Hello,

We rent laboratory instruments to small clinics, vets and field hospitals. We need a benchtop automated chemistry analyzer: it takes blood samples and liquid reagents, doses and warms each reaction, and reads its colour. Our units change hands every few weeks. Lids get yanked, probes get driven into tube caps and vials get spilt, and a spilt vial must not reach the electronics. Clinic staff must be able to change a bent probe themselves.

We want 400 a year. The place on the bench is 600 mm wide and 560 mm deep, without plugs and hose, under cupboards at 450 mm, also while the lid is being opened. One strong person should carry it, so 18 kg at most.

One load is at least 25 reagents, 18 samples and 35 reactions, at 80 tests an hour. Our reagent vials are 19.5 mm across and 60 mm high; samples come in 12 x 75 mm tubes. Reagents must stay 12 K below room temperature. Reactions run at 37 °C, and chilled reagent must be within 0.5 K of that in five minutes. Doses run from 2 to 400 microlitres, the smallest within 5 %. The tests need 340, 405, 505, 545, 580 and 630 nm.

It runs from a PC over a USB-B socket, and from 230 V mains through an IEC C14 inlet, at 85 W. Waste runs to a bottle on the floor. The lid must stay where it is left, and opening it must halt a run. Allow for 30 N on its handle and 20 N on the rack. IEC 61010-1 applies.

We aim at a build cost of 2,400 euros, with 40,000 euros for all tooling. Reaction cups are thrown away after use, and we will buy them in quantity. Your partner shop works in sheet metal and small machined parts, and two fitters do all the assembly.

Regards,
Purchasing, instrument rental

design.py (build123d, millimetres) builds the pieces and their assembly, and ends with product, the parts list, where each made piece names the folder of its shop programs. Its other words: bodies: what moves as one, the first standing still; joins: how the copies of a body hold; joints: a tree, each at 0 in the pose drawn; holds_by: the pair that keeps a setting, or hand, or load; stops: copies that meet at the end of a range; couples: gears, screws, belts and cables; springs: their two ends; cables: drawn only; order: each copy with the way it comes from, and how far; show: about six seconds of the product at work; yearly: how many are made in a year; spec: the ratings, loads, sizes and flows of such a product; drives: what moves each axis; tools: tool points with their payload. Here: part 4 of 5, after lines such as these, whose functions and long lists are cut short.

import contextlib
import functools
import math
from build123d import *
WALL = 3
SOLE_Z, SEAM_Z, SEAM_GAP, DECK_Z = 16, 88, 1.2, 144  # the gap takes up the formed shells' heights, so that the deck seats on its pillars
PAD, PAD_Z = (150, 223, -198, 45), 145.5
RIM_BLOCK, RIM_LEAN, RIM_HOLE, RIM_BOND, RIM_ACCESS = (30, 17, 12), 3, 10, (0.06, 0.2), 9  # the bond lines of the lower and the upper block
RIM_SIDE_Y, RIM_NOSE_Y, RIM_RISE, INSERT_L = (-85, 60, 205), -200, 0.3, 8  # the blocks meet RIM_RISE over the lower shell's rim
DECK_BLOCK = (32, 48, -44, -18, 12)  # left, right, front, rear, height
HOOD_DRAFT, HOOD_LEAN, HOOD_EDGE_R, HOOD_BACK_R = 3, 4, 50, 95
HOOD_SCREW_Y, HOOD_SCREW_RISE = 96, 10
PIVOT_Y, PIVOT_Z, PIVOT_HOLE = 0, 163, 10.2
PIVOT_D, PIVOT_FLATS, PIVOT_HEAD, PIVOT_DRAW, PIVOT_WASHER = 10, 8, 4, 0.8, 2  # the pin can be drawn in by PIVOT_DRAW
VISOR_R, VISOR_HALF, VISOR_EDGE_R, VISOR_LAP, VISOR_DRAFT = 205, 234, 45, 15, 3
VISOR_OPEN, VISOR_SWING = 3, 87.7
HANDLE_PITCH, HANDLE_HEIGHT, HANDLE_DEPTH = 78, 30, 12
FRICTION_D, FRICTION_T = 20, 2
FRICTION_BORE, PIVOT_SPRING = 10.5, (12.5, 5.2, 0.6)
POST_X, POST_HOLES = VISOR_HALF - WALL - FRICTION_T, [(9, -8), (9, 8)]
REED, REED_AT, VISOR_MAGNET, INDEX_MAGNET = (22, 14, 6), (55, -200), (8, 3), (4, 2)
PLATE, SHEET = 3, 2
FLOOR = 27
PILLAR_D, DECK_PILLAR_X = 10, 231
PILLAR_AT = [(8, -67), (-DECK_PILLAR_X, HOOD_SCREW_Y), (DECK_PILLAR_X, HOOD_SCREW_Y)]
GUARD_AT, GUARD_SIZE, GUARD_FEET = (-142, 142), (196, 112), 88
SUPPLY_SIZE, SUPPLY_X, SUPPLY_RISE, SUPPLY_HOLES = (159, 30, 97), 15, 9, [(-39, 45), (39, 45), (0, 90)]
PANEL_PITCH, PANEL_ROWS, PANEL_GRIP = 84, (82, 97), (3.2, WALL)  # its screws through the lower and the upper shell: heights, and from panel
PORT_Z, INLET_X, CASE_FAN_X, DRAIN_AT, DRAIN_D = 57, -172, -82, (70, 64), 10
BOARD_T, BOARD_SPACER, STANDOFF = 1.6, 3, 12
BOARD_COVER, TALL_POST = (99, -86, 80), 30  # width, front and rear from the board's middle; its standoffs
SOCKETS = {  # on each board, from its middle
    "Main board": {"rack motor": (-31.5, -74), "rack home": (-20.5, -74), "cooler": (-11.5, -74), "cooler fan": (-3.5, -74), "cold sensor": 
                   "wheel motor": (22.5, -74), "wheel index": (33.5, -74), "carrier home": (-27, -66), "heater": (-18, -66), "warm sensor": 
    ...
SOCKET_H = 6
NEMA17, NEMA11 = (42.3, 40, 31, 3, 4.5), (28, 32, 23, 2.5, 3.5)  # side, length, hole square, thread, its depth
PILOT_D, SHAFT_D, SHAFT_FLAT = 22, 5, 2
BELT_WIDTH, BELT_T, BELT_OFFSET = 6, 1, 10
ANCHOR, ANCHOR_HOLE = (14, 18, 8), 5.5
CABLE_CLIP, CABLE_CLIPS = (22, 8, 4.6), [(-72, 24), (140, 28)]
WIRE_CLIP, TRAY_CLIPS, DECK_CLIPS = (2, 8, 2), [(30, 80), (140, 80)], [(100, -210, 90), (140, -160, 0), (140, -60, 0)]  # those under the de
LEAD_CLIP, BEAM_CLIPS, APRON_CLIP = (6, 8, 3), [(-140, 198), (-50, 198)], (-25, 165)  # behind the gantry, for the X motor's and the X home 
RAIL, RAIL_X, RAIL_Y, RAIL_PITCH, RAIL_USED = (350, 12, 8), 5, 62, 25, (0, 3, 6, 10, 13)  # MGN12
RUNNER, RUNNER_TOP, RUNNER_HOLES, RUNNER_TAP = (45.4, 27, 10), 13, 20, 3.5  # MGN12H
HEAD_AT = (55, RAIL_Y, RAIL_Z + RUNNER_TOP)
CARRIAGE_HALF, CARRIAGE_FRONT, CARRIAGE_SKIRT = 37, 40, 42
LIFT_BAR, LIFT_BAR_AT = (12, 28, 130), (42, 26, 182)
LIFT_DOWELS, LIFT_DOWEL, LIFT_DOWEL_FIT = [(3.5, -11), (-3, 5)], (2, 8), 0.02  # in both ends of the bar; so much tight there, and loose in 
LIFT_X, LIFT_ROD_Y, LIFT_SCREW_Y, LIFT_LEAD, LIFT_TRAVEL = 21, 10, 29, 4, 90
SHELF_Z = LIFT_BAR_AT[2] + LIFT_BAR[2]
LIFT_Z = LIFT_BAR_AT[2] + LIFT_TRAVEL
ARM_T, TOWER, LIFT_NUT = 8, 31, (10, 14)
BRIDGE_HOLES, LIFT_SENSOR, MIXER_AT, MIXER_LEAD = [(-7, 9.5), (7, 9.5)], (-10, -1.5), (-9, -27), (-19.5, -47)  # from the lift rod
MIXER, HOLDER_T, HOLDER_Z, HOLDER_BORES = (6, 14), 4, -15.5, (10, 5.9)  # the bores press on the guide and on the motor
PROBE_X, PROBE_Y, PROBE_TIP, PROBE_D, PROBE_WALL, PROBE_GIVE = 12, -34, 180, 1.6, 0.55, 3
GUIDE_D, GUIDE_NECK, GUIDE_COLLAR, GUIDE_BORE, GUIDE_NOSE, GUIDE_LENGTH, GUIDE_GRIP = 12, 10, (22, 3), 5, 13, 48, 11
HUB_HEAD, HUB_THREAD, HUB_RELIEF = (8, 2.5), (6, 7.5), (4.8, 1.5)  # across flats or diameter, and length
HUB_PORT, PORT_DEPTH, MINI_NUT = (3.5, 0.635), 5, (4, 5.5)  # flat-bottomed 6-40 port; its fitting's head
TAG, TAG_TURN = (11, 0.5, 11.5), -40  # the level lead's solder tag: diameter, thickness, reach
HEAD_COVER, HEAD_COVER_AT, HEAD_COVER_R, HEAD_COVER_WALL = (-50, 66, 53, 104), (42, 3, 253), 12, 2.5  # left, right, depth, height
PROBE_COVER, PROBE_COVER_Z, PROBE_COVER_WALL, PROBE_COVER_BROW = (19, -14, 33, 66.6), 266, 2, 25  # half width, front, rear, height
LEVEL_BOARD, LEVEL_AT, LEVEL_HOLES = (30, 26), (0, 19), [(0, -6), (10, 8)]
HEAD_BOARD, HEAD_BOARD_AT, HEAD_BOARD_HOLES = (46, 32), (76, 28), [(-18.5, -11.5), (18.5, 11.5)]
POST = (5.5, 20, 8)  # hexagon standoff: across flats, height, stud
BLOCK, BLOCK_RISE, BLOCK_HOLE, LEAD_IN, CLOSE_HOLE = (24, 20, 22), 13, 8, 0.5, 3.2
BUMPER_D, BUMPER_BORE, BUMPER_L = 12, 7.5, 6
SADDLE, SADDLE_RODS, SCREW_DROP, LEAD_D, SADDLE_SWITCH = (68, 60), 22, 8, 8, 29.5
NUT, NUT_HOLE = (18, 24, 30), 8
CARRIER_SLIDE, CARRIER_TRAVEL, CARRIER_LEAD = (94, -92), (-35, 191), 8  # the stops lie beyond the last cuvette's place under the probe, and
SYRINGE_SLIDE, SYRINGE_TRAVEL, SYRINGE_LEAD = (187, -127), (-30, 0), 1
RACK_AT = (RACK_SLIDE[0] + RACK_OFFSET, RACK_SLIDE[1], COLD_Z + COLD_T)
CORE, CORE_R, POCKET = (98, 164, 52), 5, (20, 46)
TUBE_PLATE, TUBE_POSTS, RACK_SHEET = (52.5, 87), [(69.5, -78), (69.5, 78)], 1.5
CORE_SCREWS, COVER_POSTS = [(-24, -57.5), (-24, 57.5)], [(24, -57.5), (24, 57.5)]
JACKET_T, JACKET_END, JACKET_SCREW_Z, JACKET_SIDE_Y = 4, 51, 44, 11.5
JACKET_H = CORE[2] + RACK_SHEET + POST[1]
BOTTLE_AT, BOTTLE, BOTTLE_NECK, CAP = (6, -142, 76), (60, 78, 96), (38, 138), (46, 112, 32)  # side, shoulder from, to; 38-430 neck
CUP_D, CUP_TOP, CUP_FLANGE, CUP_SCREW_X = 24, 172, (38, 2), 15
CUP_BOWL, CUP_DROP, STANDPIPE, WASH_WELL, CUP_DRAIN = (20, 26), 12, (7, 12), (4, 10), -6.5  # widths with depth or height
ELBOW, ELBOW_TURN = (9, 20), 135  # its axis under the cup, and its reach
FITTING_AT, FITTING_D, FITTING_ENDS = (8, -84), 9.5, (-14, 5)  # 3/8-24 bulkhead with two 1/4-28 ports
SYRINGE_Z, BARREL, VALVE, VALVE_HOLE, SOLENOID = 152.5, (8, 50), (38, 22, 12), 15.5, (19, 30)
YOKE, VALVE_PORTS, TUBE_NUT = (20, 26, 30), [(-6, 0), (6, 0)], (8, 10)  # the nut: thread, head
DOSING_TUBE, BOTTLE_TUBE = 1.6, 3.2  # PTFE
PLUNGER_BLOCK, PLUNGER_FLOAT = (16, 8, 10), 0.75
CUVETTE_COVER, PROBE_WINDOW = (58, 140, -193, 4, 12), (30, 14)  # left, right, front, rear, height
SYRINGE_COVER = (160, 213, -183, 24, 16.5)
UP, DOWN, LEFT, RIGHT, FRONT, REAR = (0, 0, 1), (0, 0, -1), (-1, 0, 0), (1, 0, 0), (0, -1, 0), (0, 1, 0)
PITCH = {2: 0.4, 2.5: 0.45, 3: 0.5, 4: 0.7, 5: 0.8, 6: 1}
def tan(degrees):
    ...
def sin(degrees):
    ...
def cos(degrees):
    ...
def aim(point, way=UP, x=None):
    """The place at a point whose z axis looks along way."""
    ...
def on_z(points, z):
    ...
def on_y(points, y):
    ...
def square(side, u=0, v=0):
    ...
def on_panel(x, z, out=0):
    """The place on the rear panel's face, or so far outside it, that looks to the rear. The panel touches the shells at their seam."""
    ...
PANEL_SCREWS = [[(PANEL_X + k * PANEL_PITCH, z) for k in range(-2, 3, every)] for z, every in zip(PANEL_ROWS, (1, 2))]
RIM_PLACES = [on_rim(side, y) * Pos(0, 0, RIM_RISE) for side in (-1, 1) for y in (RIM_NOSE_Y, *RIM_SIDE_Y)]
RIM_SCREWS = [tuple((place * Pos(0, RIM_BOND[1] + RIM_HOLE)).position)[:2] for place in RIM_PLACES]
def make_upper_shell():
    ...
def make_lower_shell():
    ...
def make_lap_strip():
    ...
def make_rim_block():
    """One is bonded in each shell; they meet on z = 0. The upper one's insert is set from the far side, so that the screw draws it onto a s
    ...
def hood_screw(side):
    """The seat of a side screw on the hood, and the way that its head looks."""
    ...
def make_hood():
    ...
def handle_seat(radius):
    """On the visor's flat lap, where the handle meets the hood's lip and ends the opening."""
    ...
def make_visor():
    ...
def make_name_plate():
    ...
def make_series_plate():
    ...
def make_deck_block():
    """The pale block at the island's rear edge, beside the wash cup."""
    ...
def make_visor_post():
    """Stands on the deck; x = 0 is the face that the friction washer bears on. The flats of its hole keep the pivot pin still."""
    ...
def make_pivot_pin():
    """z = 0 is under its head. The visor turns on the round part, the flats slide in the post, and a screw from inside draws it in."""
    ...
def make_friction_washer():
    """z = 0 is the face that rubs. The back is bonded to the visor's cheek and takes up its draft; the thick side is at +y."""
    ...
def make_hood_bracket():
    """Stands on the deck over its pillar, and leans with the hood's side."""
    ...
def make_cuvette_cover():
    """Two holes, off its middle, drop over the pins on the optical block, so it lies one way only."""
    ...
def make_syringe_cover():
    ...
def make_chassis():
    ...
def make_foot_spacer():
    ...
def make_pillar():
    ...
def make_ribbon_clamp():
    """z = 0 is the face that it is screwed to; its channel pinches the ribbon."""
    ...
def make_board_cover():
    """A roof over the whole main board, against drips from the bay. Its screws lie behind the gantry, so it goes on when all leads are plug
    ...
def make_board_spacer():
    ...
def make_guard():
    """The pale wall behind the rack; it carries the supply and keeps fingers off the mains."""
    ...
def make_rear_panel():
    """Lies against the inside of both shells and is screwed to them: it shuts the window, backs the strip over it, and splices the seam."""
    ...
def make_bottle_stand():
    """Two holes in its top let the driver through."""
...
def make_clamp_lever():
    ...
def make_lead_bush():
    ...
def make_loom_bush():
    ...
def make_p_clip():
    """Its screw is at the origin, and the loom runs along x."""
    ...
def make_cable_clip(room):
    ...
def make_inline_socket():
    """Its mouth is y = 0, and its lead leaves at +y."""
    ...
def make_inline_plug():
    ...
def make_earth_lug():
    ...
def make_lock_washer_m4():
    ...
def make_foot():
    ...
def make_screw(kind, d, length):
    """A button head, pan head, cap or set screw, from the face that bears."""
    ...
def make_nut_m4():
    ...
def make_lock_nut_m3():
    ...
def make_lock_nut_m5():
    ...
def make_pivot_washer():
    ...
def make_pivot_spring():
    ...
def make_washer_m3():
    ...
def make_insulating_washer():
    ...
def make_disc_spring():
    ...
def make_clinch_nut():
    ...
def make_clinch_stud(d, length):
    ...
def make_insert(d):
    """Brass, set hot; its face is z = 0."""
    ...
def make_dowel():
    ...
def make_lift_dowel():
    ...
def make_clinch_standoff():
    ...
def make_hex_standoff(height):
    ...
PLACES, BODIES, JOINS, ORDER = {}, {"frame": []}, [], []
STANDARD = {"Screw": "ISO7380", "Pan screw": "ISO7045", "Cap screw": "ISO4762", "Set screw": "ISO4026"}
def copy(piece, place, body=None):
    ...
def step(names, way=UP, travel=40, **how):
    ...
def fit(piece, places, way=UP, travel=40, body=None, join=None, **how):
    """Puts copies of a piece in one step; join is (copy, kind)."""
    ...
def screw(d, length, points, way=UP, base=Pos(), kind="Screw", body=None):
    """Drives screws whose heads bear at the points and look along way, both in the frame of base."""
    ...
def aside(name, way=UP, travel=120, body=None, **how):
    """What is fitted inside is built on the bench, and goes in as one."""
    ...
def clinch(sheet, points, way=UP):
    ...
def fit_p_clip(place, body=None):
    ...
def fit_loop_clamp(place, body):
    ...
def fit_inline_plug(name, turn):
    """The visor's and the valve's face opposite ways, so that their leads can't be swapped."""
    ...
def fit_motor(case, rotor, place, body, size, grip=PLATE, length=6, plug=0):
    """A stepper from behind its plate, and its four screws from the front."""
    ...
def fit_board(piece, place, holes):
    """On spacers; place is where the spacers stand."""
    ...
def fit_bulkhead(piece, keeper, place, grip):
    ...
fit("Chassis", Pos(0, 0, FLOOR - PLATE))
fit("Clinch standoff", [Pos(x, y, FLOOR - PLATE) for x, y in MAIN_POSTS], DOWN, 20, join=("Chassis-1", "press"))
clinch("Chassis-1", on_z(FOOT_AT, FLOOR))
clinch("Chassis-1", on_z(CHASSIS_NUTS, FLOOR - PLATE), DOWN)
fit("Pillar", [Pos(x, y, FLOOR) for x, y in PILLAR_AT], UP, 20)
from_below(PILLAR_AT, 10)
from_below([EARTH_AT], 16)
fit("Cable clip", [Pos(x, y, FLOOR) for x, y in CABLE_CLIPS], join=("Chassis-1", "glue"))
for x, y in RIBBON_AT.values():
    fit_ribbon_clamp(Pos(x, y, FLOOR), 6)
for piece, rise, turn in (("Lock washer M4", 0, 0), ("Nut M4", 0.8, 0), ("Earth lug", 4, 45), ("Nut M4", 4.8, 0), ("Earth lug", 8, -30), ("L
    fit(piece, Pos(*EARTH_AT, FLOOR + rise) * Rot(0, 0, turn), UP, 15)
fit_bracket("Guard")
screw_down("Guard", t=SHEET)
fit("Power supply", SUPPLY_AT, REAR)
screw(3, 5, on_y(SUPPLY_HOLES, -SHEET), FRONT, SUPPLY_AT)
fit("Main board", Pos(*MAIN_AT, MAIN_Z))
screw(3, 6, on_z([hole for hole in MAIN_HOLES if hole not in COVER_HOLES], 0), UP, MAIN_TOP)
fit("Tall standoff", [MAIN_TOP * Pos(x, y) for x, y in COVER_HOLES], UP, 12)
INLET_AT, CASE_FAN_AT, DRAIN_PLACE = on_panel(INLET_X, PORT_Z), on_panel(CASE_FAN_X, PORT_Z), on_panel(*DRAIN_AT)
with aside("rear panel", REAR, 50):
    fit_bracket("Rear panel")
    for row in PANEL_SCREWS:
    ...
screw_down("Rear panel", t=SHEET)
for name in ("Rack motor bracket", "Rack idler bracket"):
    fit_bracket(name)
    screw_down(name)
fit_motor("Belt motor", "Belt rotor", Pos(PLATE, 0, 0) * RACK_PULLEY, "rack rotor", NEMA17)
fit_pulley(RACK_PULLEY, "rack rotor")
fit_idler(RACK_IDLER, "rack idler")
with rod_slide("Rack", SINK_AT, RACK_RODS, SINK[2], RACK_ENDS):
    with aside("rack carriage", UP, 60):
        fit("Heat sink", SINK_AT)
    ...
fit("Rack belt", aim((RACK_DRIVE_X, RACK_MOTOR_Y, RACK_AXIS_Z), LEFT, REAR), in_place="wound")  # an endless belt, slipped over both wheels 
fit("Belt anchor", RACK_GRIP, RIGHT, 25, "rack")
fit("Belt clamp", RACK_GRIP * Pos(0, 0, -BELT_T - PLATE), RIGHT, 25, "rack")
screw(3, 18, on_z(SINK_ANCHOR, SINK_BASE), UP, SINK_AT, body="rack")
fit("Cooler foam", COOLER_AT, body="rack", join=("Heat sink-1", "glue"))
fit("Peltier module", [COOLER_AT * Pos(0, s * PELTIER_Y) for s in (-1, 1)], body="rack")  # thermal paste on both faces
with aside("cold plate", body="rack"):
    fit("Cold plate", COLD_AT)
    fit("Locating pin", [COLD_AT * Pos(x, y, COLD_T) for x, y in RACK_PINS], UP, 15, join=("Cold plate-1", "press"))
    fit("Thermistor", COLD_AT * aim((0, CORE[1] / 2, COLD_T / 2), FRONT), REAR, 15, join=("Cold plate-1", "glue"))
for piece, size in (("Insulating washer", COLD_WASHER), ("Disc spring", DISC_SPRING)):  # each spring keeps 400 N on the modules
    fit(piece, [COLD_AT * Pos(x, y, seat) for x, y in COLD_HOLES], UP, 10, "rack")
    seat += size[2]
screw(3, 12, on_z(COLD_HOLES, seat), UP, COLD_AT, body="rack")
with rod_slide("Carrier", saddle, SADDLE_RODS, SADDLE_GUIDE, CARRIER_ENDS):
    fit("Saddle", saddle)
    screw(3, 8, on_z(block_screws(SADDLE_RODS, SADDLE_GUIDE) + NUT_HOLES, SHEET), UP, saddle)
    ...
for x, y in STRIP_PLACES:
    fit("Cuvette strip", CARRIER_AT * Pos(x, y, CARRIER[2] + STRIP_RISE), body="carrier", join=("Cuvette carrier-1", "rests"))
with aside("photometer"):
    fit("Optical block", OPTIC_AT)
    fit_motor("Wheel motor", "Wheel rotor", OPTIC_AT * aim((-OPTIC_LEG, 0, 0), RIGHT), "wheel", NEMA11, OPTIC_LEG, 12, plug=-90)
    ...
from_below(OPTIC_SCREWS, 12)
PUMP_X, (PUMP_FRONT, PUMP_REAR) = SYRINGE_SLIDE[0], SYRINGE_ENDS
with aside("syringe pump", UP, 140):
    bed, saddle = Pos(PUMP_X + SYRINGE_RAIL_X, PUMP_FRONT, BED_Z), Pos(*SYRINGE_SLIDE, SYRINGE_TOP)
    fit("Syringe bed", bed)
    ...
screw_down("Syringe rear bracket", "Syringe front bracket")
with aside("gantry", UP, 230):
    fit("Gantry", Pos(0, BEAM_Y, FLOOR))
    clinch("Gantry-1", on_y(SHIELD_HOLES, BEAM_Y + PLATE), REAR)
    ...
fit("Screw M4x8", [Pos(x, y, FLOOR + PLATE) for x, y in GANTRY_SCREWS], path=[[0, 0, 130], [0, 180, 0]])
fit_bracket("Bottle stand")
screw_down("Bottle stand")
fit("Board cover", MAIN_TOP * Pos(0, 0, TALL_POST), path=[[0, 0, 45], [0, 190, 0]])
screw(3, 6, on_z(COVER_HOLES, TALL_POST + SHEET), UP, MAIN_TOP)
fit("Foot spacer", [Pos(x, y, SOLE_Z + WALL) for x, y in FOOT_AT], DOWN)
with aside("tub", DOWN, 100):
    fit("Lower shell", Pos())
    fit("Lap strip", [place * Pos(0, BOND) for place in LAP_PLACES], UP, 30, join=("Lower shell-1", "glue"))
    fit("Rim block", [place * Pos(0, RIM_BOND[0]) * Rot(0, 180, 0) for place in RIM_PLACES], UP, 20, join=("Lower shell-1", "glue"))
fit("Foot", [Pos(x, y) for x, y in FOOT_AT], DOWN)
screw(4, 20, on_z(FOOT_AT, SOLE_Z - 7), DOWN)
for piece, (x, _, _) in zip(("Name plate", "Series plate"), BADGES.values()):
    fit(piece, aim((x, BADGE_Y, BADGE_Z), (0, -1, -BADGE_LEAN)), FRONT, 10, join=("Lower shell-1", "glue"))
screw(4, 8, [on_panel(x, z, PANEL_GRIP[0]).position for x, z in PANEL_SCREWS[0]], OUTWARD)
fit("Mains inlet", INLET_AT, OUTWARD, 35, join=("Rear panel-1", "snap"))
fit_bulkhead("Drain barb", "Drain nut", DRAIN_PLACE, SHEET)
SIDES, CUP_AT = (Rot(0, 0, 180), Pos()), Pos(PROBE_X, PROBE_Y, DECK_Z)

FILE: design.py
with aside("deck", UP, 220):
    fit("Upper shell", Pos())
    for k, place in enumerate(RIM_PLACES, 1):
        with aside(f"rim block {k}", DOWN, 20):
            block, = fit("Rim block", place * Pos(0, RIM_BOND[1]), join=("Upper shell-1", "glue"))
            fit("Insert M4", place * Pos(0, RIM_BOND[1] + RIM_HOLE, RIM_BLOCK[2] - 1), UP, 12, join=(block, "press"))
    fit("Wash cup", CUP_AT, UP, 60)
    fit("Cup nut", CUP_AT * Pos(CUP_SCREW_X, 0, -WALL - PLATE), DOWN, 15)
    screw(3, 10, [(CUP_SCREW_X, 0, CUP_FLANGE[1])], UP, CUP_AT)  # tightened last, from above, with the probe standing in the well
    fit("Drain elbow", Pos(PROBE_X + CUP_DRAIN, PROBE_Y, DECK_Z - CUP_DROP) * Rot(0, 0, ELBOW_TURN), DOWN, 10)
    fit_bulkhead("Tube union", "Union nut", Pos(*FITTING_AT, DECK_Z), WALL)
    fit("Tube nut", aim((*FITTING_AT, DECK_Z + FITTING_ENDS[0]), DOWN), DOWN, 12)
    fit("Bottle tube nut", Pos(*FITTING_AT, DECK_Z + FITTING_ENDS[1]), UP, 12)
    fit("Deck block", Pos(sum(DECK_BLOCK[:2]) / 2, sum(DECK_BLOCK[2:4]) / 2, DECK_Z), UP, 10, join=("Upper shell-1", "glue"))
    fit("Reed switch", aim((*REED_AT, DECK_Z - WALL), DOWN, REAR), DOWN, 10, join=("Upper shell-1", "glue"))  # its blades lie along the shut visor's magnet, in 6 mT
    fit("Wire clip", [aim((x, y, DECK_Z - WALL), DOWN) * Rot(0, 0, turn) for x, y, turn in DECK_CLIPS], DOWN, 10, join=("Upper shell-1", "glue"))
    for side in SIDES:
        post = Pos(0, PIVOT_Y, DECK_Z) * side * Pos(POST_X, 0)
        fit("Visor post", post)
        screw(3, 12, on_z(POST_HOLES, PLATE), UP, post)
        fit("Lock nut M3", [post * aim((x, y, -WALL), DOWN) for x, y in POST_HOLES], DOWN, 10)
for side, (seat, way) in zip(SIDES, map(hood_screw, (-1, 1))):
    with aside("left hood bracket" if way[0] < 0 else "right hood bracket", UP, 40):
        bracket, = fit("Hood bracket", Pos(0, HOOD_SCREW_Y, DECK_Z) * side * Pos(DECK_PILLAR_X, 0))
        clinch(bracket, [Vector(seat) - Vector(way) * (WALL * cos(HOOD_DRAFT) + SHEET)], tuple(-Vector(way)))
screw(4, 12, on_z(PILLAR_AT[1:], DECK_Z + SHEET))
screw(4, 10, on_z(PILLAR_AT[:1], DECK_Z), kind="Pan screw")
fit("Screw M4x25", [aim((x, y, SEAM_Z + RIM_RISE - RIM_BLOCK[2]), DOWN) for x, y in RIM_SCREWS], DOWN, 90)
screw(4, 8, [on_panel(x, z, PANEL_GRIP[1]).position for x, z in PANEL_SCREWS[1]], tuple(Plane(on_panel(0, PANEL_ROWS[1])).z_dir))
fit_inline_plug("visor", 180)

# Head
HEAD, LIFT_BAR_PLACE = Pos(*HEAD_AT), Pos(*LIFT_BAR_AT)
FOOT_PLATE, SHELF, LIFT = (Pos(LIFT_X, LIFT_ROD_Y, z) for z in (LIFT_BAR_AT[2] - PLATE, SHELF_Z, LIFT_Z))
GUIDE, BRIDGE = Pos(PROBE_X, PROBE_Y, LIFT_Z + ARM_T), LIFT * Pos(0, 0, TOWER)
X_GRIP = Pos(HEAD_AT[0], X_BELT_Y, HEAD_AT[2] - ANCHOR[2])
with aside("head", UP, 100, "head"):
    fit("Lift bar", LIFT_BAR_PLACE)
    for plate, rise, way in ((FOOT_PLATE, 0, DOWN), (SHELF, PLATE - LIFT_DOWEL[1], UP)):
        fit("Lift dowel", [plate * Pos(x, y, rise) for x, y in LIFT_PINS], way, 10, join=("Lift bar-1", "press"))
    with aside("head carriage", REAR, 40):
        fit("Head carriage", HEAD)
        clinch("Head carriage-1", [Vector(HEAD_AT) + Vector(LOOM_EAR)], DOWN)
    screw(3, 8, on_y(LIFT_BACK, CARRIAGE_FRONT - RAIL_Y + SHEET), REAR, HEAD)
    fit("Lift foot", FOOT_PLATE, DOWN)
    screw(3, 10, on_z(LIFT_ENDS, 0), DOWN, FOOT_PLATE)
    fit("Lift rod", FOOT_PLATE * Pos(0, 0, PLATE))
    with aside("probe slide", UP, 60, "lift"):
        fit("Lift carriage", LIFT)
        fit("Lift nut", LIFT * Pos(*LIFT_NUT_AT, TOWER - LIFT_NUT[1]), join=("Lift carriage-1", "press"))
        with aside("probe", UP, 110, "probe"):
            fit("Probe guide", GUIDE)
            fit("Insert M6", GUIDE * Pos(0, 0, GUIDE_TOP), UP, 10, join=("Probe guide-1", "press"))
            fit("Crash flag", GUIDE * Pos(0, 0, GUIDE_COLLAR[1]))
        with aside("mixer", DOWN, 100, "probe"):
            fit("Mixer holder", GUIDE * Pos(0, 0, HOLDER_Z), join=("Probe guide-1", "press"))
            fit("Mixer motor", GUIDE * Pos(0, MIXER_REACH, HOLDER_Z), UP, 10, join=("Mixer holder-1", "press"))
        fit("Probe spring", GUIDE * Pos(0, 0, GUIDE_COLLAR[1] + SHEET))
        fit("Probe bridge", BRIDGE)
        screw(3, 10, on_z(BRIDGE_HOLES, PLATE), UP, BRIDGE)
        fit("Lead bush", BRIDGE * Pos(*MIXER_LEAD, PLATE), UP, 10, join=("Probe bridge-1", "snap"))
        fit("Solder tag", GUIDE * Pos(0, 0, GUIDE_TOP) * Rot(0, 0, TAG_TURN), UP, 10, "probe")
        with aside("probe tube", UP, 140, "probe"):  # it is changed from above, with only the probe cover off
            fit("Probe", Pos(PROBE_X, PROBE_Y, PROBE_TIP))
            fit("Probe hub", Pos(PROBE_X, PROBE_Y, HUB_Z), UP, 10, join=("Probe-1", "braze"))
        fit("Probe fitting", Pos(PROBE_X, PROBE_Y, HUB_Z + HUB_HEAD[1]), UP, 10, "probe")
        fit("Reflective sensor", BRIDGE * aim((*CRASH_SENSOR, PLATE), DOWN), UP, 20, join=("Probe bridge-1", "glue"))
        level_board = BRIDGE * Pos(GUIDE_AT[0] + LEVEL_AT[0], GUIDE_AT[1] + LEVEL_AT[1], PLATE)
        fit_board("Level board", level_board, LEVEL_HOLES)
        screw(3, 8, on_z(LEVEL_HOLES[1:], BOARD_SPACER + BOARD_T), UP, level_board)
        fit("Hex standoff", level_board * Pos(*LEVEL_HOLES[0], BOARD_SPACER + BOARD_T), UP, 12)
    fit("Bumper", SHELF * Pos(0, 0, -BUMPER_L), UP, 20, join=("Lift rod-1", "press"))
    with aside("lift drive", UP, 140):
        fit("Lift shelf", SHELF)
        fit_motor("Lift motor", "Lift screw", SHELF * aim((*LIFT_NUT_AT, PLATE), DOWN, REAR), "lift screw", NEMA11)
        fit("Reflective sensor", SHELF * Pos(*LIFT_SENSOR, -2), UP, 20, join=("Lift shelf-1", "glue"))
        head_board = Pos(*HEAD_BOARD_AT, SHELF_Z + PLATE)
        fit_board("Head board", head_board, HEAD_BOARD_HOLES)
        screw(3, 8, on_z(HEAD_BOARD_HOLES, BOARD_SPACER + BOARD_T), UP, head_board)
    screw(3, 10, on_z(LIFT_ENDS, PLATE), UP, SHELF)
screw(3, 5, on_z(square(RUNNER_HOLES), SHEET), UP, HEAD, body="head")
fit("Belt anchor", X_GRIP, body="head", path=[[-15, 0, 0], [0, 30, 0]])
fit("Belt clamp", X_GRIP * Pos(0, 0, -BELT_T - PLATE), REAR, 25, "head")
screw(3, 14, on_z(ANCHOR_HOLES, ANCHOR[2] + SHEET), UP, X_GRIP, "Cap screw", "head")
fit_p_clip(HEAD * Pos(*LOOM_EAR, SHEET), "head")  # the loom is plugged into the head board, and its tube led on to the probe
fit_loop_clamp(BRIDGE * loop_clamp_place(0), "lift")
fit_loop_clamp(SHELF * loop_clamp_place(1), "head")
fit("Head cover", Pos(*HEAD_COVER_AT), UP, 110, "head")
screw(3, 16, on_y(HEAD_COVER_SCREWS, 0), FRONT, Pos(*HEAD_COVER_AT), body="head")
PROBE_COVER_AT = Pos(PROBE_X, PROBE_Y, PROBE_COVER_Z)
fit("Probe cover", PROBE_COVER_AT, FRONT, 60, "lift")
for seat, way in PROBE_COVER_SIDES + [(PROBE_COVER_TOP, UP)]:
    screw(3, 8, [seat], way, PROBE_COVER_AT, body="lift")

# Valve, syringe, rack and bottle: all are fitted, and serviced, from above the deck
fit("Valve", Pos(PUMP_X, VALVE_Y, SYRINGE_Z), UP, 50)
screw(3, 25, [(PUMP_X + s * VALVE_HOLE, VALVE_Y, SYRINGE_Z) for s in (-1, 1)], FRONT, kind="Cap screw")
fit("Tube nut", [aim((PUMP_X + u, PUMP_REAR, SYRINGE_Z + v), REAR) for u, v in VALVE_PORTS], REAR, 12)
fit_inline_plug("valve", 0)
SYRINGE_AT, PLUNGER_AT = aim((PUMP_X, VALVE_Y, SYRINGE_Z), FRONT), Pos(*SYRINGE_SLIDE, SYRINGE_Z)
step([copy("Syringe barrel", SYRINGE_AT), copy("Plunger", SYRINGE_AT, "syringe")], FRONT, 80)
fit("Plunger block", PLUNGER_AT, UP, 20, "syringe")
for way in (LEFT, RIGHT):
    screw(3, 6, [(way[0] * YOKE[0] / 2, 0, 0)], way, PLUNGER_AT, body="syringe")
fit("Washer M3", PLUNGER_AT * aim((0, -PLUNGER_BLOCK[1] / 2, 0), FRONT), FRONT, 10, "syringe")
screw(3, 14, [(0, -PLUNGER_BLOCK[1] / 2 - 0.5, 0)], FRONT, PLUNGER_AT, "Cap screw", "syringe")
RACK = Pos(*RACK_AT)
with aside("rack", UP, 80, "rack"):
    fit("Rack core", RACK, join=("Cold plate-1", "rests"))
    fit("Rack jacket", RACK, LEFT, 110)
    for way in (FRONT, REAR):
        screw(3, 10, [(0, way[1] * (CORE[1] / 2 + JACKET_T), JACKET_SCREW_Z)], way, RACK)
    screw(3, 10, [(-CORE[0] / 2 - JACKET_T, JACKET_SIDE_Y, JACKET_SCREW_Z)], LEFT, RACK)
    fit("Rack foam", RACK * aim((CORE[0] / 2, 0, CORE[2] / 2), RIGHT), RIGHT, 10, join=("Rack core-1", "glue"))
    top = CORE[2] + RACK_SHEET
    fit("Rack top plate", RACK * Pos(0, 0, CORE[2]))
    screw(3, 8, on_z(CORE_SCREWS, top), UP, RACK)
    fit("Hex standoff", [RACK * Pos(x, y, top) for x, y in COVER_POSTS], UP, 12)
    screw(3, 6, on_z(COVER_POSTS, JACKET_H), UP, RACK)
    for k, shelf in enumerate(("Tube plate", "Tube floor"), 1):
        z = CORE[2] - k * (POST[1] + RACK_SHEET)
        fit("Hex standoff", [RACK * Pos(x, y, z + RACK_SHEET) for x, y in TUBE_POSTS], DOWN, 12)
        if k == 1:
            screw(3, 8, on_z(TUBE_POSTS, top), UP, RACK)
        fit(shelf, RACK * Pos(0, 0, z), DOWN, 12)
    fit("Lock nut M3", [RACK * aim((x, y, z), DOWN) for x, y in TUBE_POSTS], DOWN, 12)
fit("Rack cover", RACK * Pos(0, 0, JACKET_H), UP, 10, "rack", ("Rack jacket-1", "rests"))
fit("Bottle", Pos(*BOTTLE_AT), UP, 90, join=("Bottle stand-1", "rests"))
fit("Bottle cap", Pos(*BOTTLE_AT) * Pos(0, 0, CAP[1]))

# Visor and hood. Each pivot pin is keyed in its post, and a nylon patch locks its screw against the rocking that the flats' play leaves.
# Hard washers on both faces of each cheek rub on the post and on the pin's head, and a disc spring keeps 240 N on them
VISOR = Pos(0, PIVOT_Y, PIVOT_Z) * Rot(VISOR_OPEN, 0, 0)
with aside("visor", UP, 240, "visor"):
    fit("Visor", VISOR)
    fit("Handle", VISOR * Pos(0, *handle_seat(VISOR_R)[0][1:]))
    screw(4, 10, handle_seat(VISOR_R - WALL), DOWN, VISOR)
    fit("Visor magnet", VISOR * aim((REED_AT[0], -9, VISOR_R - WALL), DOWN), (0, sin(VISOR_OPEN), -cos(VISOR_OPEN)), 10, join=("Visor-1", "glue"))
    for side in SIDES:
        for x, way in ((POST_X, RIGHT), (VISOR_HALF + FRICTION_T, LEFT)):
            fit("Friction washer", VISOR * side * aim((x, 0, 0), way, FRONT), list(Plane(side).x_dir * -way[0]), 10, join=("Visor-1", "glue"))
for side in SIDES:
    pivot, out, inside = Pos(0, PIVOT_Y, PIVOT_Z) * side, Plane(side).x_dir, POST_X - PLATE
    head = (inside - PIVOT_WASHER - PIVOT_SPRING[2], 0, 0)
    fit("Pivot pin", pivot * aim((VISOR_HALF + FRICTION_T, 0, 0), LEFT), list(out), 15)
    fit("Pivot washer", pivot * aim((inside, 0, 0), LEFT), list(-out), 10)
    fit("Pivot spring", pivot * aim((inside - PIVOT_WASHER, 0, 0), LEFT), list(-out), 10)
    if out.X < 0:
        fit("Clamp lever", pivot * aim(head, LEFT, FRONT), RIGHT, 12)
    else:
        screw(5, 10, [head], LEFT, pivot)
fit("Hood", Pos(), UP, 250)
for seat, way in map(hood_screw, (-1, 1)):
    screw(4, 8, [seat], way, kind="Pan screw")

# The two loose covers
fit("Syringe cover", Pos(sum(SYRINGE_COVER[:2]) / 2, sum(SYRINGE_COVER[2:4]) / 2, PAD_Z), UP, 20, join=("Upper shell-1", "rests"))
fit("Cuvette cover", Pos(sum(CUVETTE_COVER[:2]) / 2, sum(CUVETTE_COVER[2:4]) / 2, DECK_Z), UP, 20, join=("Upper shell-1", "rests"))


def copies(name, piece):
    return [place * piece for place in PLACES[name]]


if __name__ == "__main__":
    assembly = Compound(children=[
        *copies("Chassis", make_chassis()),  # Chassis
        *copies("Clinch standoff", make_clinch_standoff()),  # Clinch standoff
        *copies("Clinch nut", make_clinch_nut()),  # Clinch nut
        *copies("Pillar", make_pillar()),  # Pillar
        *copies("Cable clip", make_cable_clip(CABLE_CLIP)),  # Cable clip
        *copies("Wire clip", make_cable_clip(WIRE_CLIP)),  # Wire clip
        *copies("Lead clip", make_cable_clip(LEAD_CLIP)),  # Lead clip
        *copies("Ribbon clamp", make_ribbon_clamp()),  # Ribbon clamp
        *copies("Lock washer M4", make_lock_washer_m4()),  # Lock washer M4
        *copies("Nut M4", make_nut_m4()),  # Nut M4
        *copies("Earth lug", make_earth_lug()),  # Earth lug
        *copies("Guard", make_guard()),  # Guard
        *copies("Power supply", make_supply()),  # Power supply
        *copies("Main board", make_main_board()),  # Main board
        *copies("Tall standoff", make_hex_standoff(TALL_POST)),  # Tall standoff
        *copies("Rear panel", make_rear_panel()),  # Rear panel
        *copies("Mains inlet", make_inlet()),  # Mains inlet
        *copies("Case fan", make_case_fan()),  # Case fan
        *copies("Lock nut M3", make_lock_nut_m3()),  # Lock nut M3
        *copies("Drain barb", make_drain_barb()),  # Drain barb
        *copies("Drain nut", make_drain_nut()),  # Drain nut
        *copies("Rack motor bracket", make_rack_motor_bracket()),  # Rack motor bracket
        *copies("Rack idler bracket", make_rack_idler_bracket()),  # Rack idler bracket
        *copies("Belt motor", make_belt_motor()),  # Belt motor
        *copies("Belt rotor", make_belt_rotor()),  # Belt rotor
        *copies("Pulley", make_pulley()),  # Pulley
        *copies("Idler hub", make_idler_hub()),  # Idler hub
        *copies("Idler", make_idler()),  # Idler
        *copies("Lock nut M5", make_lock_nut_m5()),  # Lock nut M5
        *copies("Rack rear bracket", make_rack_rear_bracket()),  # Rack rear bracket
        *copies("Slide rod", make_slide_rod()),  # Slide rod
        *copies("Bumper", make_bumper()),  # Bumper
        *copies("Heat sink", make_heat_sink()),  # Heat sink
        *copies("Loom bush", make_loom_bush()),  # Loom bush
        *copies("Slide block", make_slide_block()),  # Slide block
        *copies("Floating block", make_floating_block()),  # Floating block
        *copies("Cooler fan", make_cooler_fan()),  # Cooler fan
        *copies("Rack front bracket", make_rack_front_bracket()),  # Rack front bracket
        *copies("Home switch", make_home_switch()),  # Home switch
        *copies("Rack belt", make_rack_belt()),  # Rack belt
        *copies("Belt anchor", make_belt_anchor()),  # Belt anchor
        *copies("Belt clamp", make_belt_clamp()),  # Belt clamp
        *copies("Cooler foam", make_cooler_foam()),  # Cooler foam
        *copies("Peltier module", make_peltier()),  # Peltier module
        *copies("Cold plate", make_cold_plate()),  # Cold plate
        *copies("Locating pin", make_locating_pin()),  # Locating pin
        *copies("Thermistor", make_thermistor()),  # Thermistor
        *copies("Insulating washer", make_insulating_washer()),  # Insulating washer
        *copies("Disc spring", make_disc_spring()),  # Disc spring
        *copies("Carrier rear bracket", make_carrier_rear_bracket()),  # Carrier rear bracket
        *copies("Carrier motor", make_screw_motor()),  # Carrier motor
        *copies("Carrier screw", make_carrier_screw()),  # Carrier screw
        *copies("Saddle", make_saddle()),  # Saddle
        *copies("Carrier nut", make_nut_block()),  # Carrier nut
        *copies("Carrier spacer", make_carrier_spacer()),  # Carrier spacer
        *copies("Cuvette carrier", make_cuvette_carrier()),  # Cuvette carrier
        *copies("Dowel", make_dowel()),  # Dowel
        *copies("Heater", make_heater()),  # Heater
        *copies("Thermal cut-out", make_cut_out()),  # Thermal cut-out
        *copies("Carrier front bracket", make_carrier_front_bracket()),  # Carrier front bracket
        *copies("Flanged bush", make_flanged_bush()),  # Flanged bush
        *copies("Cuvette strip", make_cuvette_strip()),  # Cuvette strip

        *copies("Optical block", make_optical_block()),  # Optical block
        *copies("Wheel motor", make_small_motor()),  # Wheel motor
        *copies("Wheel rotor", make_wheel_rotor()),  # Wheel rotor
        *copies("Aperture", make_aperture()),  # Aperture
        *copies("Filter wheel", make_filter_wheel()),  # Filter wheel
        *copies("Filter", make_filter()),  # Filter
        *copies("Index magnet", make_magnet(INDEX_MAGNET)),  # Index magnet
        *copies("Hall sensor", make_sensor()),  # Hall sensor
        *copies("Light tube", make_light_tube()),  # Light tube
        *copies("Light hood", make_light_hood()),  # Light hood
        *copies("Lens", make_lens()),  # Lens
        *copies("Heat filter", make_heat_filter()),  # Heat filter
        *copies("Lamp", make_lamp()),  # Lamp
        *copies("Board spacer", make_board_spacer()),  # Board spacer
        *copies("Detector board", make_detector_board()),  # Detector board
        *copies("Photodiode", make_photodiode()),  # Photodiode
        *copies("Syringe bed", make_syringe_bed()),  # Syringe bed
        *copies("Syringe rail", make_syringe_rail()),  # Syringe rail
        *copies("Syringe rail block", make_rail_block()),  # Syringe rail block
        *copies("Syringe rear bracket", make_syringe_rear_bracket()),  # Syringe rear bracket
        *copies("Syringe motor", make_screw_motor()),  # Syringe motor
        *copies("Syringe screw", make_syringe_screw()),  # Syringe screw
        *copies("Syringe nut", make_nut_block()),  # Syringe nut
        *copies("Syringe saddle", make_syringe_saddle()),  # Syringe saddle
        *copies("Plunger yoke", make_plunger_yoke()),  # Plunger yoke
        *copies("Syringe front bracket", make_syringe_front_bracket()),  # Syringe front bracket
        *copies("Board cover", make_board_cover()),  # Board cover
        *copies("Gantry", make_gantry()),  # Gantry
        *copies("Clinch stud", make_clinch_stud(4, 12)),  # Clinch stud
        *copies("Fan stud", make_clinch_stud(3, 25)),  # Fan stud
        *copies("Loom tray", make_loom_tray()),  # Loom tray
        *copies("P-clip", make_p_clip()),  # P-clip
        *copies("Rail bar", make_rail_bar()),  # Rail bar
        *copies("Rail", make_rail()),  # Rail
        *copies("Rail block", make_rail_block()),  # Rail block
        *copies("Buffer", make_buffer()),  # Buffer
        *copies("X motor plate", make_x_motor_plate()),  # X motor plate
        *copies("Lead bush", make_lead_bush()),  # Lead bush
        *copies("X idler plate", make_x_idler_plate()),  # X idler plate
        *copies("X belt", make_x_belt()),  # X belt
        *copies("Shield", make_shield()),  # Shield
        *copies("Bottle stand", make_bottle_stand()),  # Bottle stand
        *copies("Foot spacer", make_foot_spacer()),  # Foot spacer
        *copies("Lower shell", make_lower_shell()),  # Lower shell
        *copies("Lap strip", make_lap_strip()),  # Lap strip
        *copies("Rim block", make_rim_block()),  # Rim block
        *copies("Insert M4", make_insert(4)),  # Insert M4
        *copies("Foot", make_foot()),  # Foot
        *copies("Name plate", make_name_plate()),  # Name plate
        *copies("Series plate", make_series_plate()),  # Series plate
        *copies("Upper shell", make_upper_shell()),  # Upper shell
        *copies("Wash cup", make_wash_cup()),  # Wash cup
        *copies("Cup nut", make_cup_nut()),  # Cup nut
        *copies("Drain elbow", make_drain_elbow()),  # Drain elbow
        *copies("Tube union", make_fitting()),  # Tube union
        *copies("Union nut", make_fitting_nut()),  # Union nut
        *copies("Tube nut", make_tube_nut(DOSING_TUBE)),  # Tube nut
        *copies("Bottle tube nut", make_tube_nut(BOTTLE_TUBE)),  # Bottle tube nut
        *copies("Deck block", make_deck_block()),  # Deck block
        *copies("Reed switch", make_reed_switch()),  # Reed switch
        *copies("Inline socket", make_inline_socket()),  # Inline socket
        *copies("Inline plug", make_inline_plug()),  # Inline plug
        *copies("Visor post", make_visor_post()),  # Visor post
        *copies("Hood bracket", make_hood_bracket()),  # Hood bracket
        *copies("Lift bar", make_lift_bar()),  # Lift bar
        *copies("Lift dowel", make_lift_dowel()),  # Lift dowel
        *copies("Head carriage", make_head_carriage()),  # Head carriage
        *copies("Lift foot", make_lift_foot()),  # Lift foot
        *copies("Lift rod", make_lift_rod()),  # Lift rod
        *copies("Lift carriage", make_lift_carriage()),  # Lift carriage
        *copies("Lift nut", make_lift_nut()),  # Lift nut
        *copies("Probe guide", make_probe_guide()),  # Probe guide
        *copies("Probe", make_probe()),  # Probe
        *copies("Probe hub", make_probe_hub()),  # Probe hub
        *copies("Insert M6", make_insert(HUB_THREAD[0])),  # Insert M6
        *copies("Solder tag", make_solder_tag()),  # Solder tag
        *copies("Probe fitting", make_probe_fitting()),  # Probe fitting
        *copies("Crash flag", make_crash_flag()),  # Crash flag
        *copies("Mixer holder", make_mixer_holder()),  # Mixer holder
        *copies("Mixer motor", make_mixer_motor()),  # Mixer motor
        *copies("Probe spring", make_probe_spring()),  # Probe spring
        *copies("Probe bridge", make_probe_bridge()),  # Probe bridge
        *copies("Reflective sensor", make_sensor()),  # Reflective sensor
        *copies("Level board", make_level_board()),  # Level board
        *copies("Hex standoff", make_hex_standoff(POST[1])),  # Hex standoff
        *copies("Lift shelf", make_lift_shelf()),  # Lift shelf
        *copies("Lift motor", make_small_motor()),  # Lift motor
        *copies("Lift screw", make_lift_screw()),  # Lift screw
        *copies("Head board", make_head_board()),  # Head board
        *copies("Loop clamp", make_loop_clamp()),  # Loop clamp
        *copies("Head cover", make_head_cover()),  # Head cover
        *copies("Probe cover", make_probe_cover()),  # Probe cover
        *copies("Valve", make_valve()),  # Valve
        *copies("Syringe barrel", make_syringe_barrel()),  # Syringe barrel
        *copies("Plunger", make_plunger()),  # Plunger
        *copies("Plunger block", make_plunger_block()),  # Plunger block
        *copies("Washer M3", make_washer_m3()),  # Washer M3
        *copies("Rack core", make_rack_core()),  # Rack core
        *copies("Rack jacket", make_rack_jacket()),  # Rack jacket
        *copies("Rack foam", make_rack_foam()),  # Rack foam
        *copies("Rack top plate", make_rack_top_plate()),  # Rack top plate
        *copies("Tube plate", make_tube_plate()),  # Tube plate
        *copies("Tube floor", make_tube_floor()),  # Tube floor
        *copies("Rack cover", make_rack_cover()),  # Rack cover
        *copies("Bottle", make_bottle()),  # Bottle
        *copies("Bottle cap", make_bottle_cap()),  # Bottle cap
        *copies("Visor", make_visor()),  # Visor
        *copies("Handle", make_handle()),  # Handle
        *copies("Visor magnet", make_magnet(VISOR_MAGNET)),  # Visor magnet
        *copies("Friction washer", make_friction_washer()),  # Friction washer
        *copies("Pivot pin", make_pivot_pin()),  # Pivot pin
        *copies("Pivot washer", make_pivot_washer()),  # Pivot washer
        *copies("Pivot spring", make_pivot_spring()),  # Pivot spring
        *copies("Clamp lever", make_clamp_lever()),  # Clamp lever
        *copies("Hood", make_hood()),  # Hood
        *copies("Syringe cover", make_syringe_cover()),  # Syringe cover
        *copies("Cuvette cover", make_cuvette_cover()),  # Cuvette cover
        *copies("Cap screw M3x10", make_screw("Cap screw", 3, 10)),  # Cap screw M3x10
        *copies("Cap screw M3x14", make_screw("Cap screw", 3, 14)),  # Cap screw M3x14
        *copies("Cap screw M3x25", make_screw("Cap screw", 3, 25)),  # Cap screw M3x25
        *copies("Cap screw M4x50", make_screw("Cap screw", 4, 50)),  # Cap screw M4x50
        *copies("Pan screw M4x10", make_screw("Pan screw", 4, 10)),  # Pan screw M4x10
        *copies("Pan screw M4x8", make_screw("Pan screw", 4, 8)),  # Pan screw M4x8
        *copies("Screw M2.5x12", make_screw("Screw", 2.5, 12)),  # Screw M2.5x12
        *copies("Screw M2.5x6", make_screw("Screw", 2.5, 6)),  # Screw M2.5x6
        *copies("Screw M3x10", make_screw("Screw", 3, 10)),  # Screw M3x10
        *copies("Screw M3x12", make_screw("Screw", 3, 12)),  # Screw M3x12
        *copies("Screw M3x16", make_screw("Screw", 3, 16)),  # Screw M3x16
        *copies("Screw M3x18", make_screw("Screw", 3, 18)),  # Screw M3x18
        *copies("Screw M3x5", make_screw("Screw", 3, 5)),  # Screw M3x5
        *copies("Screw M3x6", make_screw("Screw", 3, 6)),  # Screw M3x6
        *copies("Screw M3x8", make_screw("Screw", 3, 8)),  # Screw M3x8
        *copies("Screw M4x10", make_screw("Screw", 4, 10)),  # Screw M4x10
        *copies("Screw M4x12", make_screw("Screw", 4, 12)),  # Screw M4x12
        *copies("Screw M4x16", make_screw("Screw", 4, 16)),  # Screw M4x16
        *copies("Screw M4x20", make_screw("Screw", 4, 20)),  # Screw M4x20
        *copies("Screw M4x25", make_screw("Screw", 4, 25)),  # Screw M4x25
        *copies("Screw M4x6", make_screw("Screw", 4, 6)),  # Screw M4x6
        *copies("Screw M4x8", make_screw("Screw", 4, 8)),  # Screw M4x8
        *copies("Screw M5x10", make_screw("Screw", 5, 10)),  # Screw M5x10
        *copies("Screw M5x25", make_screw("Screw", 5, 25)),  # Screw M5x25
        *copies("Set screw M3x5", make_screw("Set screw", 3, 5)),  # Set screw M3x5
    ])


# ---------------------------------------------------------------- the product

SHELL, PALE, BLUE, SMOKED = "#c9c8cc plastic", "#c9c8cc paint", "#2347c4 anodised aluminium", "#2b2622 clear"
BRIGHT, BLACK, STEEL = "aluminium", "black anodised aluminium", "stainless steel"
BENT, CUT, SS, POM = "aluminium 5052-H32", "aluminium 6061-T6", "stainless steel 304", "acetal (POM)"
MADE = [
    ("ABS V0", SHELL, "Lower shell, Upper shell, Hood, Lap strip, Rim block"),
    ("ABS", "#e4e4e6 plastic", "Rack jacket, Deck block"),
    ("ABS V0", "dark grey plastic", "Board cover"),
    ("ABS", "#8d84d8 plastic", "Name plate, Series plate"),
    ("acrylic", SMOKED, "Visor, Cuvette cover, Syringe cover, Rack cover"),
    ("acrylic", "clear", "Wash cup"),
    ("PS", "clear", "Cuvette strip"),
    ("PA12", "#d2d2da paint", "Head cover, Probe cover"),
    ("PA12", "black plastic", "Light hood, Ribbon clamp, Friction washer"),
    (BENT, BLUE, "Gantry, Head carriage, X motor plate, X idler plate, Lift shelf"),
    (BENT, BLACK, "Lift foot"),
    (BENT, PALE, "Shield, Guard, Rear panel"),
    (BENT, BRIGHT, "Chassis, Loom tray, Bottle stand, Hood bracket, Probe bridge, Rack front bracket, Rack rear bracket, Rack motor bracket, Rack idler bracket, "
                   "Carrier front bracket, Carrier rear bracket, Syringe front bracket, Syringe rear bracket"),
    (CUT, BLUE, "Lift bar"),
    (CUT, BRIGHT, "Rail bar, Belt anchor, Pillar, Syringe bed, Foot spacer, Cold plate, Rack core, Plunger block, Loop clamp"),
    (CUT, BLACK, "Cuvette carrier, Optical block, Filter wheel"),
    ("aluminium 6063-T6", BRIGHT, "Heat sink"),
    (SS, STEEL, "Visor post, Crash flag, Saddle, Syringe saddle, Plunger yoke, Belt clamp, Cup nut, Rack top plate, Tube plate, Tube floor, Probe spring"),
    ("stainless steel 303", STEEL, "Slide rod, Lift rod, Locating pin, Pivot pin"),
    ("stainless steel 316", STEEL, "Probe, Probe hub"),
    (POM, "white plastic", "Slide block, Floating block, Lift carriage, Carrier spacer, Board spacer"),
    (POM, "black plastic", "Probe guide, Mixer holder, Aperture, Light tube"),
    ("rubber EPDM", "black rubber", "Bumper"),
    ("foam", "dark grey foam", "Cooler foam, Rack foam"),
    ("FR4", "green plastic", "Main board, Head board, Level board, Detector board"),
]


def thread(d, pitch, start, end, male=False):
    return {"male": male, "d": d, "pitch": pitch, "from": list(start), "to": list(end)}


def tappings(d, points, way, depth):
    return [thread(d, PITCH[d], point, Vector(point) + Vector(way) * depth) for point in points]


def unit(name, finish, material, grams, threads=()):
    return {"bought": name, "finish": finish, "material": material, "grams": grams, **({"threads": list(threads)} if threads else {})}


def motor_units(case, rotor, name, size, grams, lead=None):
    """lead is (diameter, lead, length) of a screw that is the motor's shaft."""
    return {case: unit(name, "black paint", "steel", grams[0], tappings(size[3], on_z(square(size[2]), 0), DOWN, size[4])),
            rotor: unit(name, STEEL, SS, grams[1], [thread(lead[0], lead[1], (0, 0, 2), (0, 0, lead[2]), True)] if lead else ())}


def nut_unit(lead):
    z = -BLOCK_RISE - SCREW_DROP
    return unit(f"anti-backlash nut block Tr8, lead {lead}", "black plastic", POM, 16, [thread(LEAD_D, lead, (0, -NUT[1] / 2, z), (0, NUT[1] / 2, z))] + tappings(3, on_z(NUT_HOLES, 0), DOWN, 9))


PUMP_RAIL_NAME = "linear ball rail MGN12H, 100 long, lightly preloaded"
RAIL_NAME, IDLER_NAME, SYRINGE_NAME = "linear ball rail MGN12H, 350 long", "GT2 idler, 30-tooth size, with ball bearings", "glass syringe 500 microlitres, 30 mm stroke, 1/4-28"
PIECES = {name: {"folder": name.lower().replace(" ", "_"), "material": material, "finish": finish} for material, finish, names in MADE for name in names.split(", ")}
PIECES |= {name: {"bought": f"{STANDARD[kind]} {name.split()[-1]} A2", "finish": STEEL} for name in PLACES if (kind := name.rpartition(" ")[0]) in STANDARD}
PIECES |= {
    "Nut M4": {"bought": "ISO4032 M4"}, "Lock nut M3": {"bought": "ISO10511 M3"}, "Lock nut M5": {"bought": "ISO7040 M5"},
    "Clinch nut": {"bought": "CLINCH M4"}, "Clinch stud": {"bought": "STUD M4x12"}, "Dowel": {"bought": "ISO2338 4x16"}, "Clinch standoff": {"bought": "STANDOFF M3x12"},
    "Washer M3": {"bought": "ISO7089 M3"}, "Index magnet": {"bought": "MAGNET 4x2"}, "Visor magnet": {"bought": "MAGNET 8x3"},
    "Fan stud": {"bought": "STUD M3x25"}, "Lift dowel": {"bought": "ISO2338 2x8"}, "Insert M4": {"bought": "INSERT M4x8"}, "Insert M6": {"bought": "INSERT M6x8"},
    **{piece: unit(f"hexagon standoff M3 x {height}, male and female", STEEL, SS, height / 5, [thread(3, 0.5, (0, 0, 0), (0, 0, -POST[2]), True)] + tappings(3, [(0, 0, height)], DOWN, POST[2] + 1))
       for piece, height in (("Hex standoff", POST[1]), ("Tall standoff", TALL_POST))},
    **motor_units("Belt motor", "Belt rotor", "stepper motor NEMA 17, 1.8 deg, 1.2 A, 0.4 N m", NEMA17, (272, 8)),
    **motor_units("Carrier motor", "Carrier screw", "stepper motor NEMA 17, 1.2 A, 0.4 N m, with Tr8 shaft, lead 8", NEMA17, (265, 130), (LEAD_D, CARRIER_LEAD, SCREW_LENGTHS["Carrier"])),
    **motor_units("Syringe motor", "Syringe screw", "stepper motor NEMA 17, 1 A, 0.3 N m, with PTFE-coated Tr8 shaft, lead 1", NEMA17, (265, 57), (LEAD_D, SYRINGE_LEAD, SCREW_LENGTHS["Syringe"])),
    **motor_units("Lift motor", "Lift screw", "stepper motor NEMA 11, 0.67 A, 0.08 N m, with Tr5 shaft, lead 4", NEMA11, (102, 24), (SHAFT_D, LIFT_LEAD, SCREW_LENGTHS["Lift"])),
    **motor_units("Wheel motor", "Wheel rotor", "stepper motor NEMA 11, 1.8 deg, 0.67 A, 0.08 N m", NEMA11, (102, 8)),
    "Carrier nut": nut_unit(CARRIER_LEAD),
    "Syringe nut": nut_unit(SYRINGE_LEAD),
    "Lift nut": unit("plastic nut Tr5, lead 4, knurled", "black plastic", POM, 1.2, [thread(SHAFT_D, LIFT_LEAD, (0, 0, 0), (0, 0, LIFT_NUT[1]))]),
    "Flanged bush": unit("flanged polymer plain bearing 8 x 10 x 4", "#d8c878 plastic", POM, 0.4),
    "Pulley": unit("GT2 pulley, 30 teeth, 5 bore", BRIGHT, "aluminium", 9, tappings(3, [(8, 0, 3)], LEFT, 5.5)),
    "Idler": unit(IDLER_NAME, BRIGHT, "aluminium", 7),
    "Idler hub": unit(IDLER_NAME, STEEL, "steel", 4),
    "X belt": unit("GT2 timing belt 820 x 6", "black rubber", "rubber", 7),
    "Rack belt": unit("GT2 timing belt 610 x 6", "black rubber", "rubber", 5),
    "Rail": unit(RAIL_NAME, STEEL, "steel", 228),
    "Rail block": unit(RAIL_NAME, STEEL, "steel", 54, tappings(3, on_z(square(RUNNER_HOLES), RUNNER_TOP), DOWN, RUNNER_TAP)),
    "Syringe rail": unit(PUMP_RAIL_NAME, STEEL, "steel", 65),
    "Syringe rail block": unit(PUMP_RAIL_NAME, STEEL, "steel", 54, tappings(3, on_z(square(RUNNER_HOLES), RUNNER_TOP), DOWN, RUNNER_TAP)),
    "Buffer": unit("rubber buffer 8 x 8 with M3 stud", "black rubber", "rubber", 1, [thread(3, 0.5, (0, 0, 0), (0, 0, -6), True)]),
    "Home switch": unit("slotted optical switch with leads, 5 V 20 mA", "black plastic", "PC", 2),
    "Reflective sensor": unit("reflective optical sensor 5 x 16 with leads, 5 V 20 mA", "black plastic", "PC", 1),
    "Hall sensor": unit("Hall switch 5 x 16 with leads, 5 V 10 mA", "black plastic", "PC", 1),
    "Reed switch": unit("reed switch 22 x 14 x 6 with leads, self-adhesive, closes at 2 mT, 5 V 10 mA", "white plastic", "ABS", 3),
    "Thermistor": unit("NTC thermistor 10k, 3 x 10", STEEL, SS, 0.5),
    "Mixer motor": unit("sealed vibration motor 6 x 14, 5 V 0.4 W", STEEL, "steel", 2),
    "Cooler fan": unit("fan 80 x 25, 24 V 3 W", "black plastic", "PBT-GF30", 85),
    "Case fan": unit("fan 50 x 15, 24 V 2 W", "black plastic", "PBT-GF30", 28),
    "Peltier module": unit("Peltier module 40 x 40, edge-sealed, 12 V 15 W", "white ceramic", "ceramic", 22),
    "Heater": unit("heating foil 24 V 15 W, self-adhesive", "#b8722c plastic", "silicone", 3),
    "Thermal cut-out": unit("thermal cut-out 60 C, 2 A", "white plastic", "PBT-GF30", 2),
    "Power supply": unit("enclosed power supply 100-250 V AC to 24 V 150 W, with terminal cover", BRIGHT, "aluminium", 480, tappings(3, on_y(SUPPLY_HOLES, 0), REAR, 3.5)),
    "Mains inlet": unit("IEC 60320 C14 inlet with two-pole switch and fuse T3.15A, 250 V, snap-in", "black plastic", "PA6", 30),
    "Lamp": unit("halogen lamp 12 V 10 W in a prefocused cartridge", STEEL, "brass", 12),
    "Lens": unit("fused silica lens 12 x 4", "clear", "glass", 1),
    "Heat filter": unit("heat-absorbing glass 12 x 2", "clear", "glass", 0.6),
    "Filter": unit("interference filter 12.7 x 4 (340, 405, 505, 545, 580, 630 nm)", "#58a0b0 clear", "glass", 1.3),
    "Photodiode": unit("UV-enhanced silicon photodiode, TO-5", STEEL, "steel", 1),
    "Valve": unit("three-way solenoid valve 24 V 3 W, PTFE, 1/4-28 ports", "white plastic", "PTFE", 70,
                  [thread(6.35, 0.907, (0, 0, 0), (0, 6, 0))] + [thread(6.35, 0.907, (x, VALVE[1], z), (x, VALVE[1] - TUBE_NUT[0], z)) for x, z in VALVE_PORTS]),
    "Syringe barrel": unit(SYRINGE_NAME, "clear", "glass", 7, [thread(6.35, 0.907, (0, 0, 0), (0, 0, -6), True)]),
    "Plunger": unit(SYRINGE_NAME, STEEL, SS, 8, tappings(3, [(0, 0, PLUNGER_END)], DOWN, 7)),
    "Bottle": unit("square PETG bottle 250 mL, 38-430 neck", "clear", "PETG", 42, [thread(BOTTLE_NECK[0], 4.23, (0, 0, CAP[1] + 6), (0, 0, BOTTLE_NECK[1]), True)]),
    "Bottle cap": unit("closure 38-430 with tube port", "white plastic", "HDPE", 12, [thread(BOTTLE_NECK[0], 4.23, (0, 0, 0), (0, 0, BOTTLE_NECK[1] - CAP[1]))]),
    "Tube union": unit("bulkhead union 3/8-24 with two 1/4-28 ports", "white plastic", "PP", 2, [thread(FITTING_D, 1.058, (0, 0, 0), (0, 0, FITTING_ENDS[0]), True)]
                       + [thread(6.35, 0.907, (0, 0, z), (0, 0, z + s * TUBE_NUT[0])) for z, s in zip(FITTING_ENDS, (1, -1))]),
    "Union nut": unit("bulkhead nut 3/8-24", "white plastic", "PP", 0.4, [thread(FITTING_D, 1.058, (0, 0, 0), (0, 0, 4))]),
    **{piece: unit(f"flangeless fitting 1/4-28 for {tube} tube, with ferrule", "white plastic", "PP", 0.6, [thread(6.35, 0.907, (0, 0, 2), (0, 0, -TUBE_NUT[0]), True)])
       for piece, tube in (("Tube nut", DOSING_TUBE), ("Bottle tube nut", BOTTLE_TUBE))},
    "Probe fitting": unit("miniature flangeless fitting 6-40 for 1.6 tube, with ferrule", STEEL, "stainless steel 316", 0.6, [thread(*HUB_PORT, (0, 0, 1), (0, 0, 2 - PORT_DEPTH), True)]),
    "Solder tag": unit("solder tag M6", "tin", "brass", 0.3),
    "Drain elbow": unit("elbow barb M6 for 6 hose", "white plastic", "PP", 1.5, [thread(6, 1, (0, 0, 0), (0, 0, 7), True)]),
    "Drain barb": unit("bulkhead barb M10 x 1 for 6 hose, with M6 port", "white plastic", "PP", 1.5, [thread(DRAIN_D, 1, (0, 0, 0), (0, 0, -8), True)] + tappings(6, [(0, 0, 4)], DOWN, 8)),
    "Drain nut": unit("bulkhead nut M10 x 1", "white plastic", "PP", 0.4, [thread(DRAIN_D, 1, (0, 0, 0), (0, 0, 4))]),
    "Handle": unit("bow handle, 78 between its M4 inserts", "black plastic", "PA6-GF30", 16, tappings(4, [(s * HANDLE_PITCH / 2, 0, 0) for s in (-1, 1)], UP, 9)),
    "Screw M5x10": {"bought": "ISO7380 M5x10 A2 with nylon patch DIN 267-28", "finish": STEEL},
    "Clamp lever": unit("clamping lever with M5 x 10 stud, 45 long, with nylon patch DIN 267-28", "black plastic", "PA6-GF30", 8, [thread(5, PITCH[5], (0, 0, 0), (0, 0, -10), True)]),
    "Lead bush": unit("cable grommet, snap-in, for a 5 hole", "black plastic", "PA6", 0.05),
    "Loom bush": unit("cable grommet, snap-in, for a 10 hole", "black plastic", "PA6", 0.15),
    "P-clip": unit("P-clip for a 10 cable, M4", "white plastic", "PA6", 0.6),
    "Cable clip": unit("self-adhesive cable clip, 22 wide", "white plastic", "PA6", 0.4),
    "Lead clip": unit("self-adhesive cable clip, 6 wide", "white plastic", "PA6", 0.2),
    "Wire clip": unit("self-adhesive wire clip, 2 wide", "white plastic", "PA6", 0.15),
    **{piece: unit("keyed two-pole inline plug and socket, 3 A, with adhesive foot", "black plastic", "PA6", grams) for piece, grams in (("Inline socket", 0.7), ("Inline plug", 0.5))},
    "Earth lug": unit("crimp ring terminal M4", "tin", "copper", 1),
    "Lock washer M4": unit("toothed lock washer M4", STEEL, SS, 0.2),
    "Insulating washer": unit("phenolic laminate washer 8 x 3.2 x 1", "#8a5a2c plastic", "phenolic laminate", 0.06),
    "Disc spring": unit("disc spring washer DIN 2093, 8 x 3.2 x 0.5", STEEL, "stainless spring steel 301", 0.17),
    "Pivot washer": unit("heavy washer DIN 7349, 15 x 5.3 x 2", STEEL, SS, 2.4),
    "Pivot spring": unit("disc spring washer DIN 2093, 12.5 x 5.2 x 0.5", STEEL, "stainless spring steel 301", 0.4),
    "Foot": unit("rubber foot 20 x 16 with steel washer", "black rubber", "rubber", 6),
}
PIECES["Probe hub"]["threads"] = [thread(HUB_THREAD[0], PITCH[HUB_THREAD[0]], (0, 0, -HUB_RELIEF[1]), (0, 0, -HUB_THREAD[1]), True),
                                  thread(*HUB_PORT, (0, 0, HUB_HEAD[1]), (0, 0, HUB_HEAD[1] + 1 - PORT_DEPTH))]

BOARD_PLACES = {name: PLACES[name][0] for name in SOCKETS}
BLACK_LEAD, GREY_LEAD, RED_LEAD, PTFE_TUBE = "black rubber", "grey plastic", "red plastic", "white plastic"

def cable(d, finish, *way, bend=3.2):
    """A cable along straight legs, with bends of so many diameters where the legs allow; a body's name stands before the corners that it carries.
    The leg between two bodies is the free span, which keeps the directions of the legs before and after it."""
    runs = []
    for item in way:
        runs.append((item, [])) if isinstance(item, str) else runs[-1][1].append(Vector(item))
    through = []
    for body, corners in runs:
        legs = [b - a for a, b in zip(corners, corners[1:])]
        points = [(corners[0], legs[0])]
        backs = [0, *[bend * d * tan(before.get_angle(after) / 2) for before, after in zip(legs, legs[1:])], 0]
        shares = [0.98 * leg.length / max(a + b, 0.98 * leg.length) for leg, a, b in zip(legs, backs, backs[1:])]
        for k, (corner, before, after) in enumerate(zip(corners[1:], legs, legs[1:])):
            back = backs[k + 1] * min(shares[k:k + 2])
            points += [(corner - before.normalized() * back, before), (corner + after.normalized() * back, after)]
        points.append((corners[-1], legs[-1]))
        through += [[body, [round(v, 2) for v in point], [round(v, 3) for v in leg.normalized()]] for point, leg in points]
    return {"d": d, "finish": finish, "through": through}


def tube(*way):
    """The dosing tube, which bends no tighter than 11."""
    return cable(DOSING_TUBE, PTFE_TUBE, *way, bend=7)


def end_to_end(first, *rest):
    """One cable along the ways of several."""
    return first | {"through": first["through"] + [point for run in rest for point in run["through"][1:]]}


def twin(d, *way):
    """A red and a black core, side by side."""
    return [cable(d, finish, *[item if isinstance(item, str) else Vector(item) + Vector(1, 1, 1) * (0.45 * s * d) for item in way]) for s, finish in ((1, RED_LEAD), (-1, BLACK_LEAD))]


def plug(board, socket, rise=0, shift=0):
    """The point over a board's socket."""
    u, v = SOCKETS[board][socket]
    return (BOARD_PLACES[board] * Pos(u + shift, v, BOARD_T + SOCKET_H + rise)).position


def drop(socket, rise=16, board="Main board", shift=0):
    return plug(board, socket, rise, shift), plug(board, socket, 0, shift)


def lane(x, y, socket, shift=0):
    """Across the chassis at y, and in under the front edge of the main board's cover."""
    over, end = drop(socket, shift=shift)
    return (x, y, LANE_Z), (over.X, y, LANE_Z), (over.X, y, over.Z), over, end


def motor_plug(name, size, index=0, out=0):
    return (PLACES[name][index] * Pos(0, size[0] / 2 + 4 + out, 5 - size[1])).position


def terminal(name, out=0):
    """The supply's screw terminals, from below."""
    return GUARD_AT[0] + SUPPLY_X - SUPPLY_SIZE[0] / 2 + 7, GUARD_AT[1] + SHEET + 14 + out, FLOOR + 25 + 10 * ("PE", "N", "L", "", "-", "+").index(name)


def inlet_tab(x, out=0):
    return (INLET_AT * Pos(x, 0, -24 - out)).position
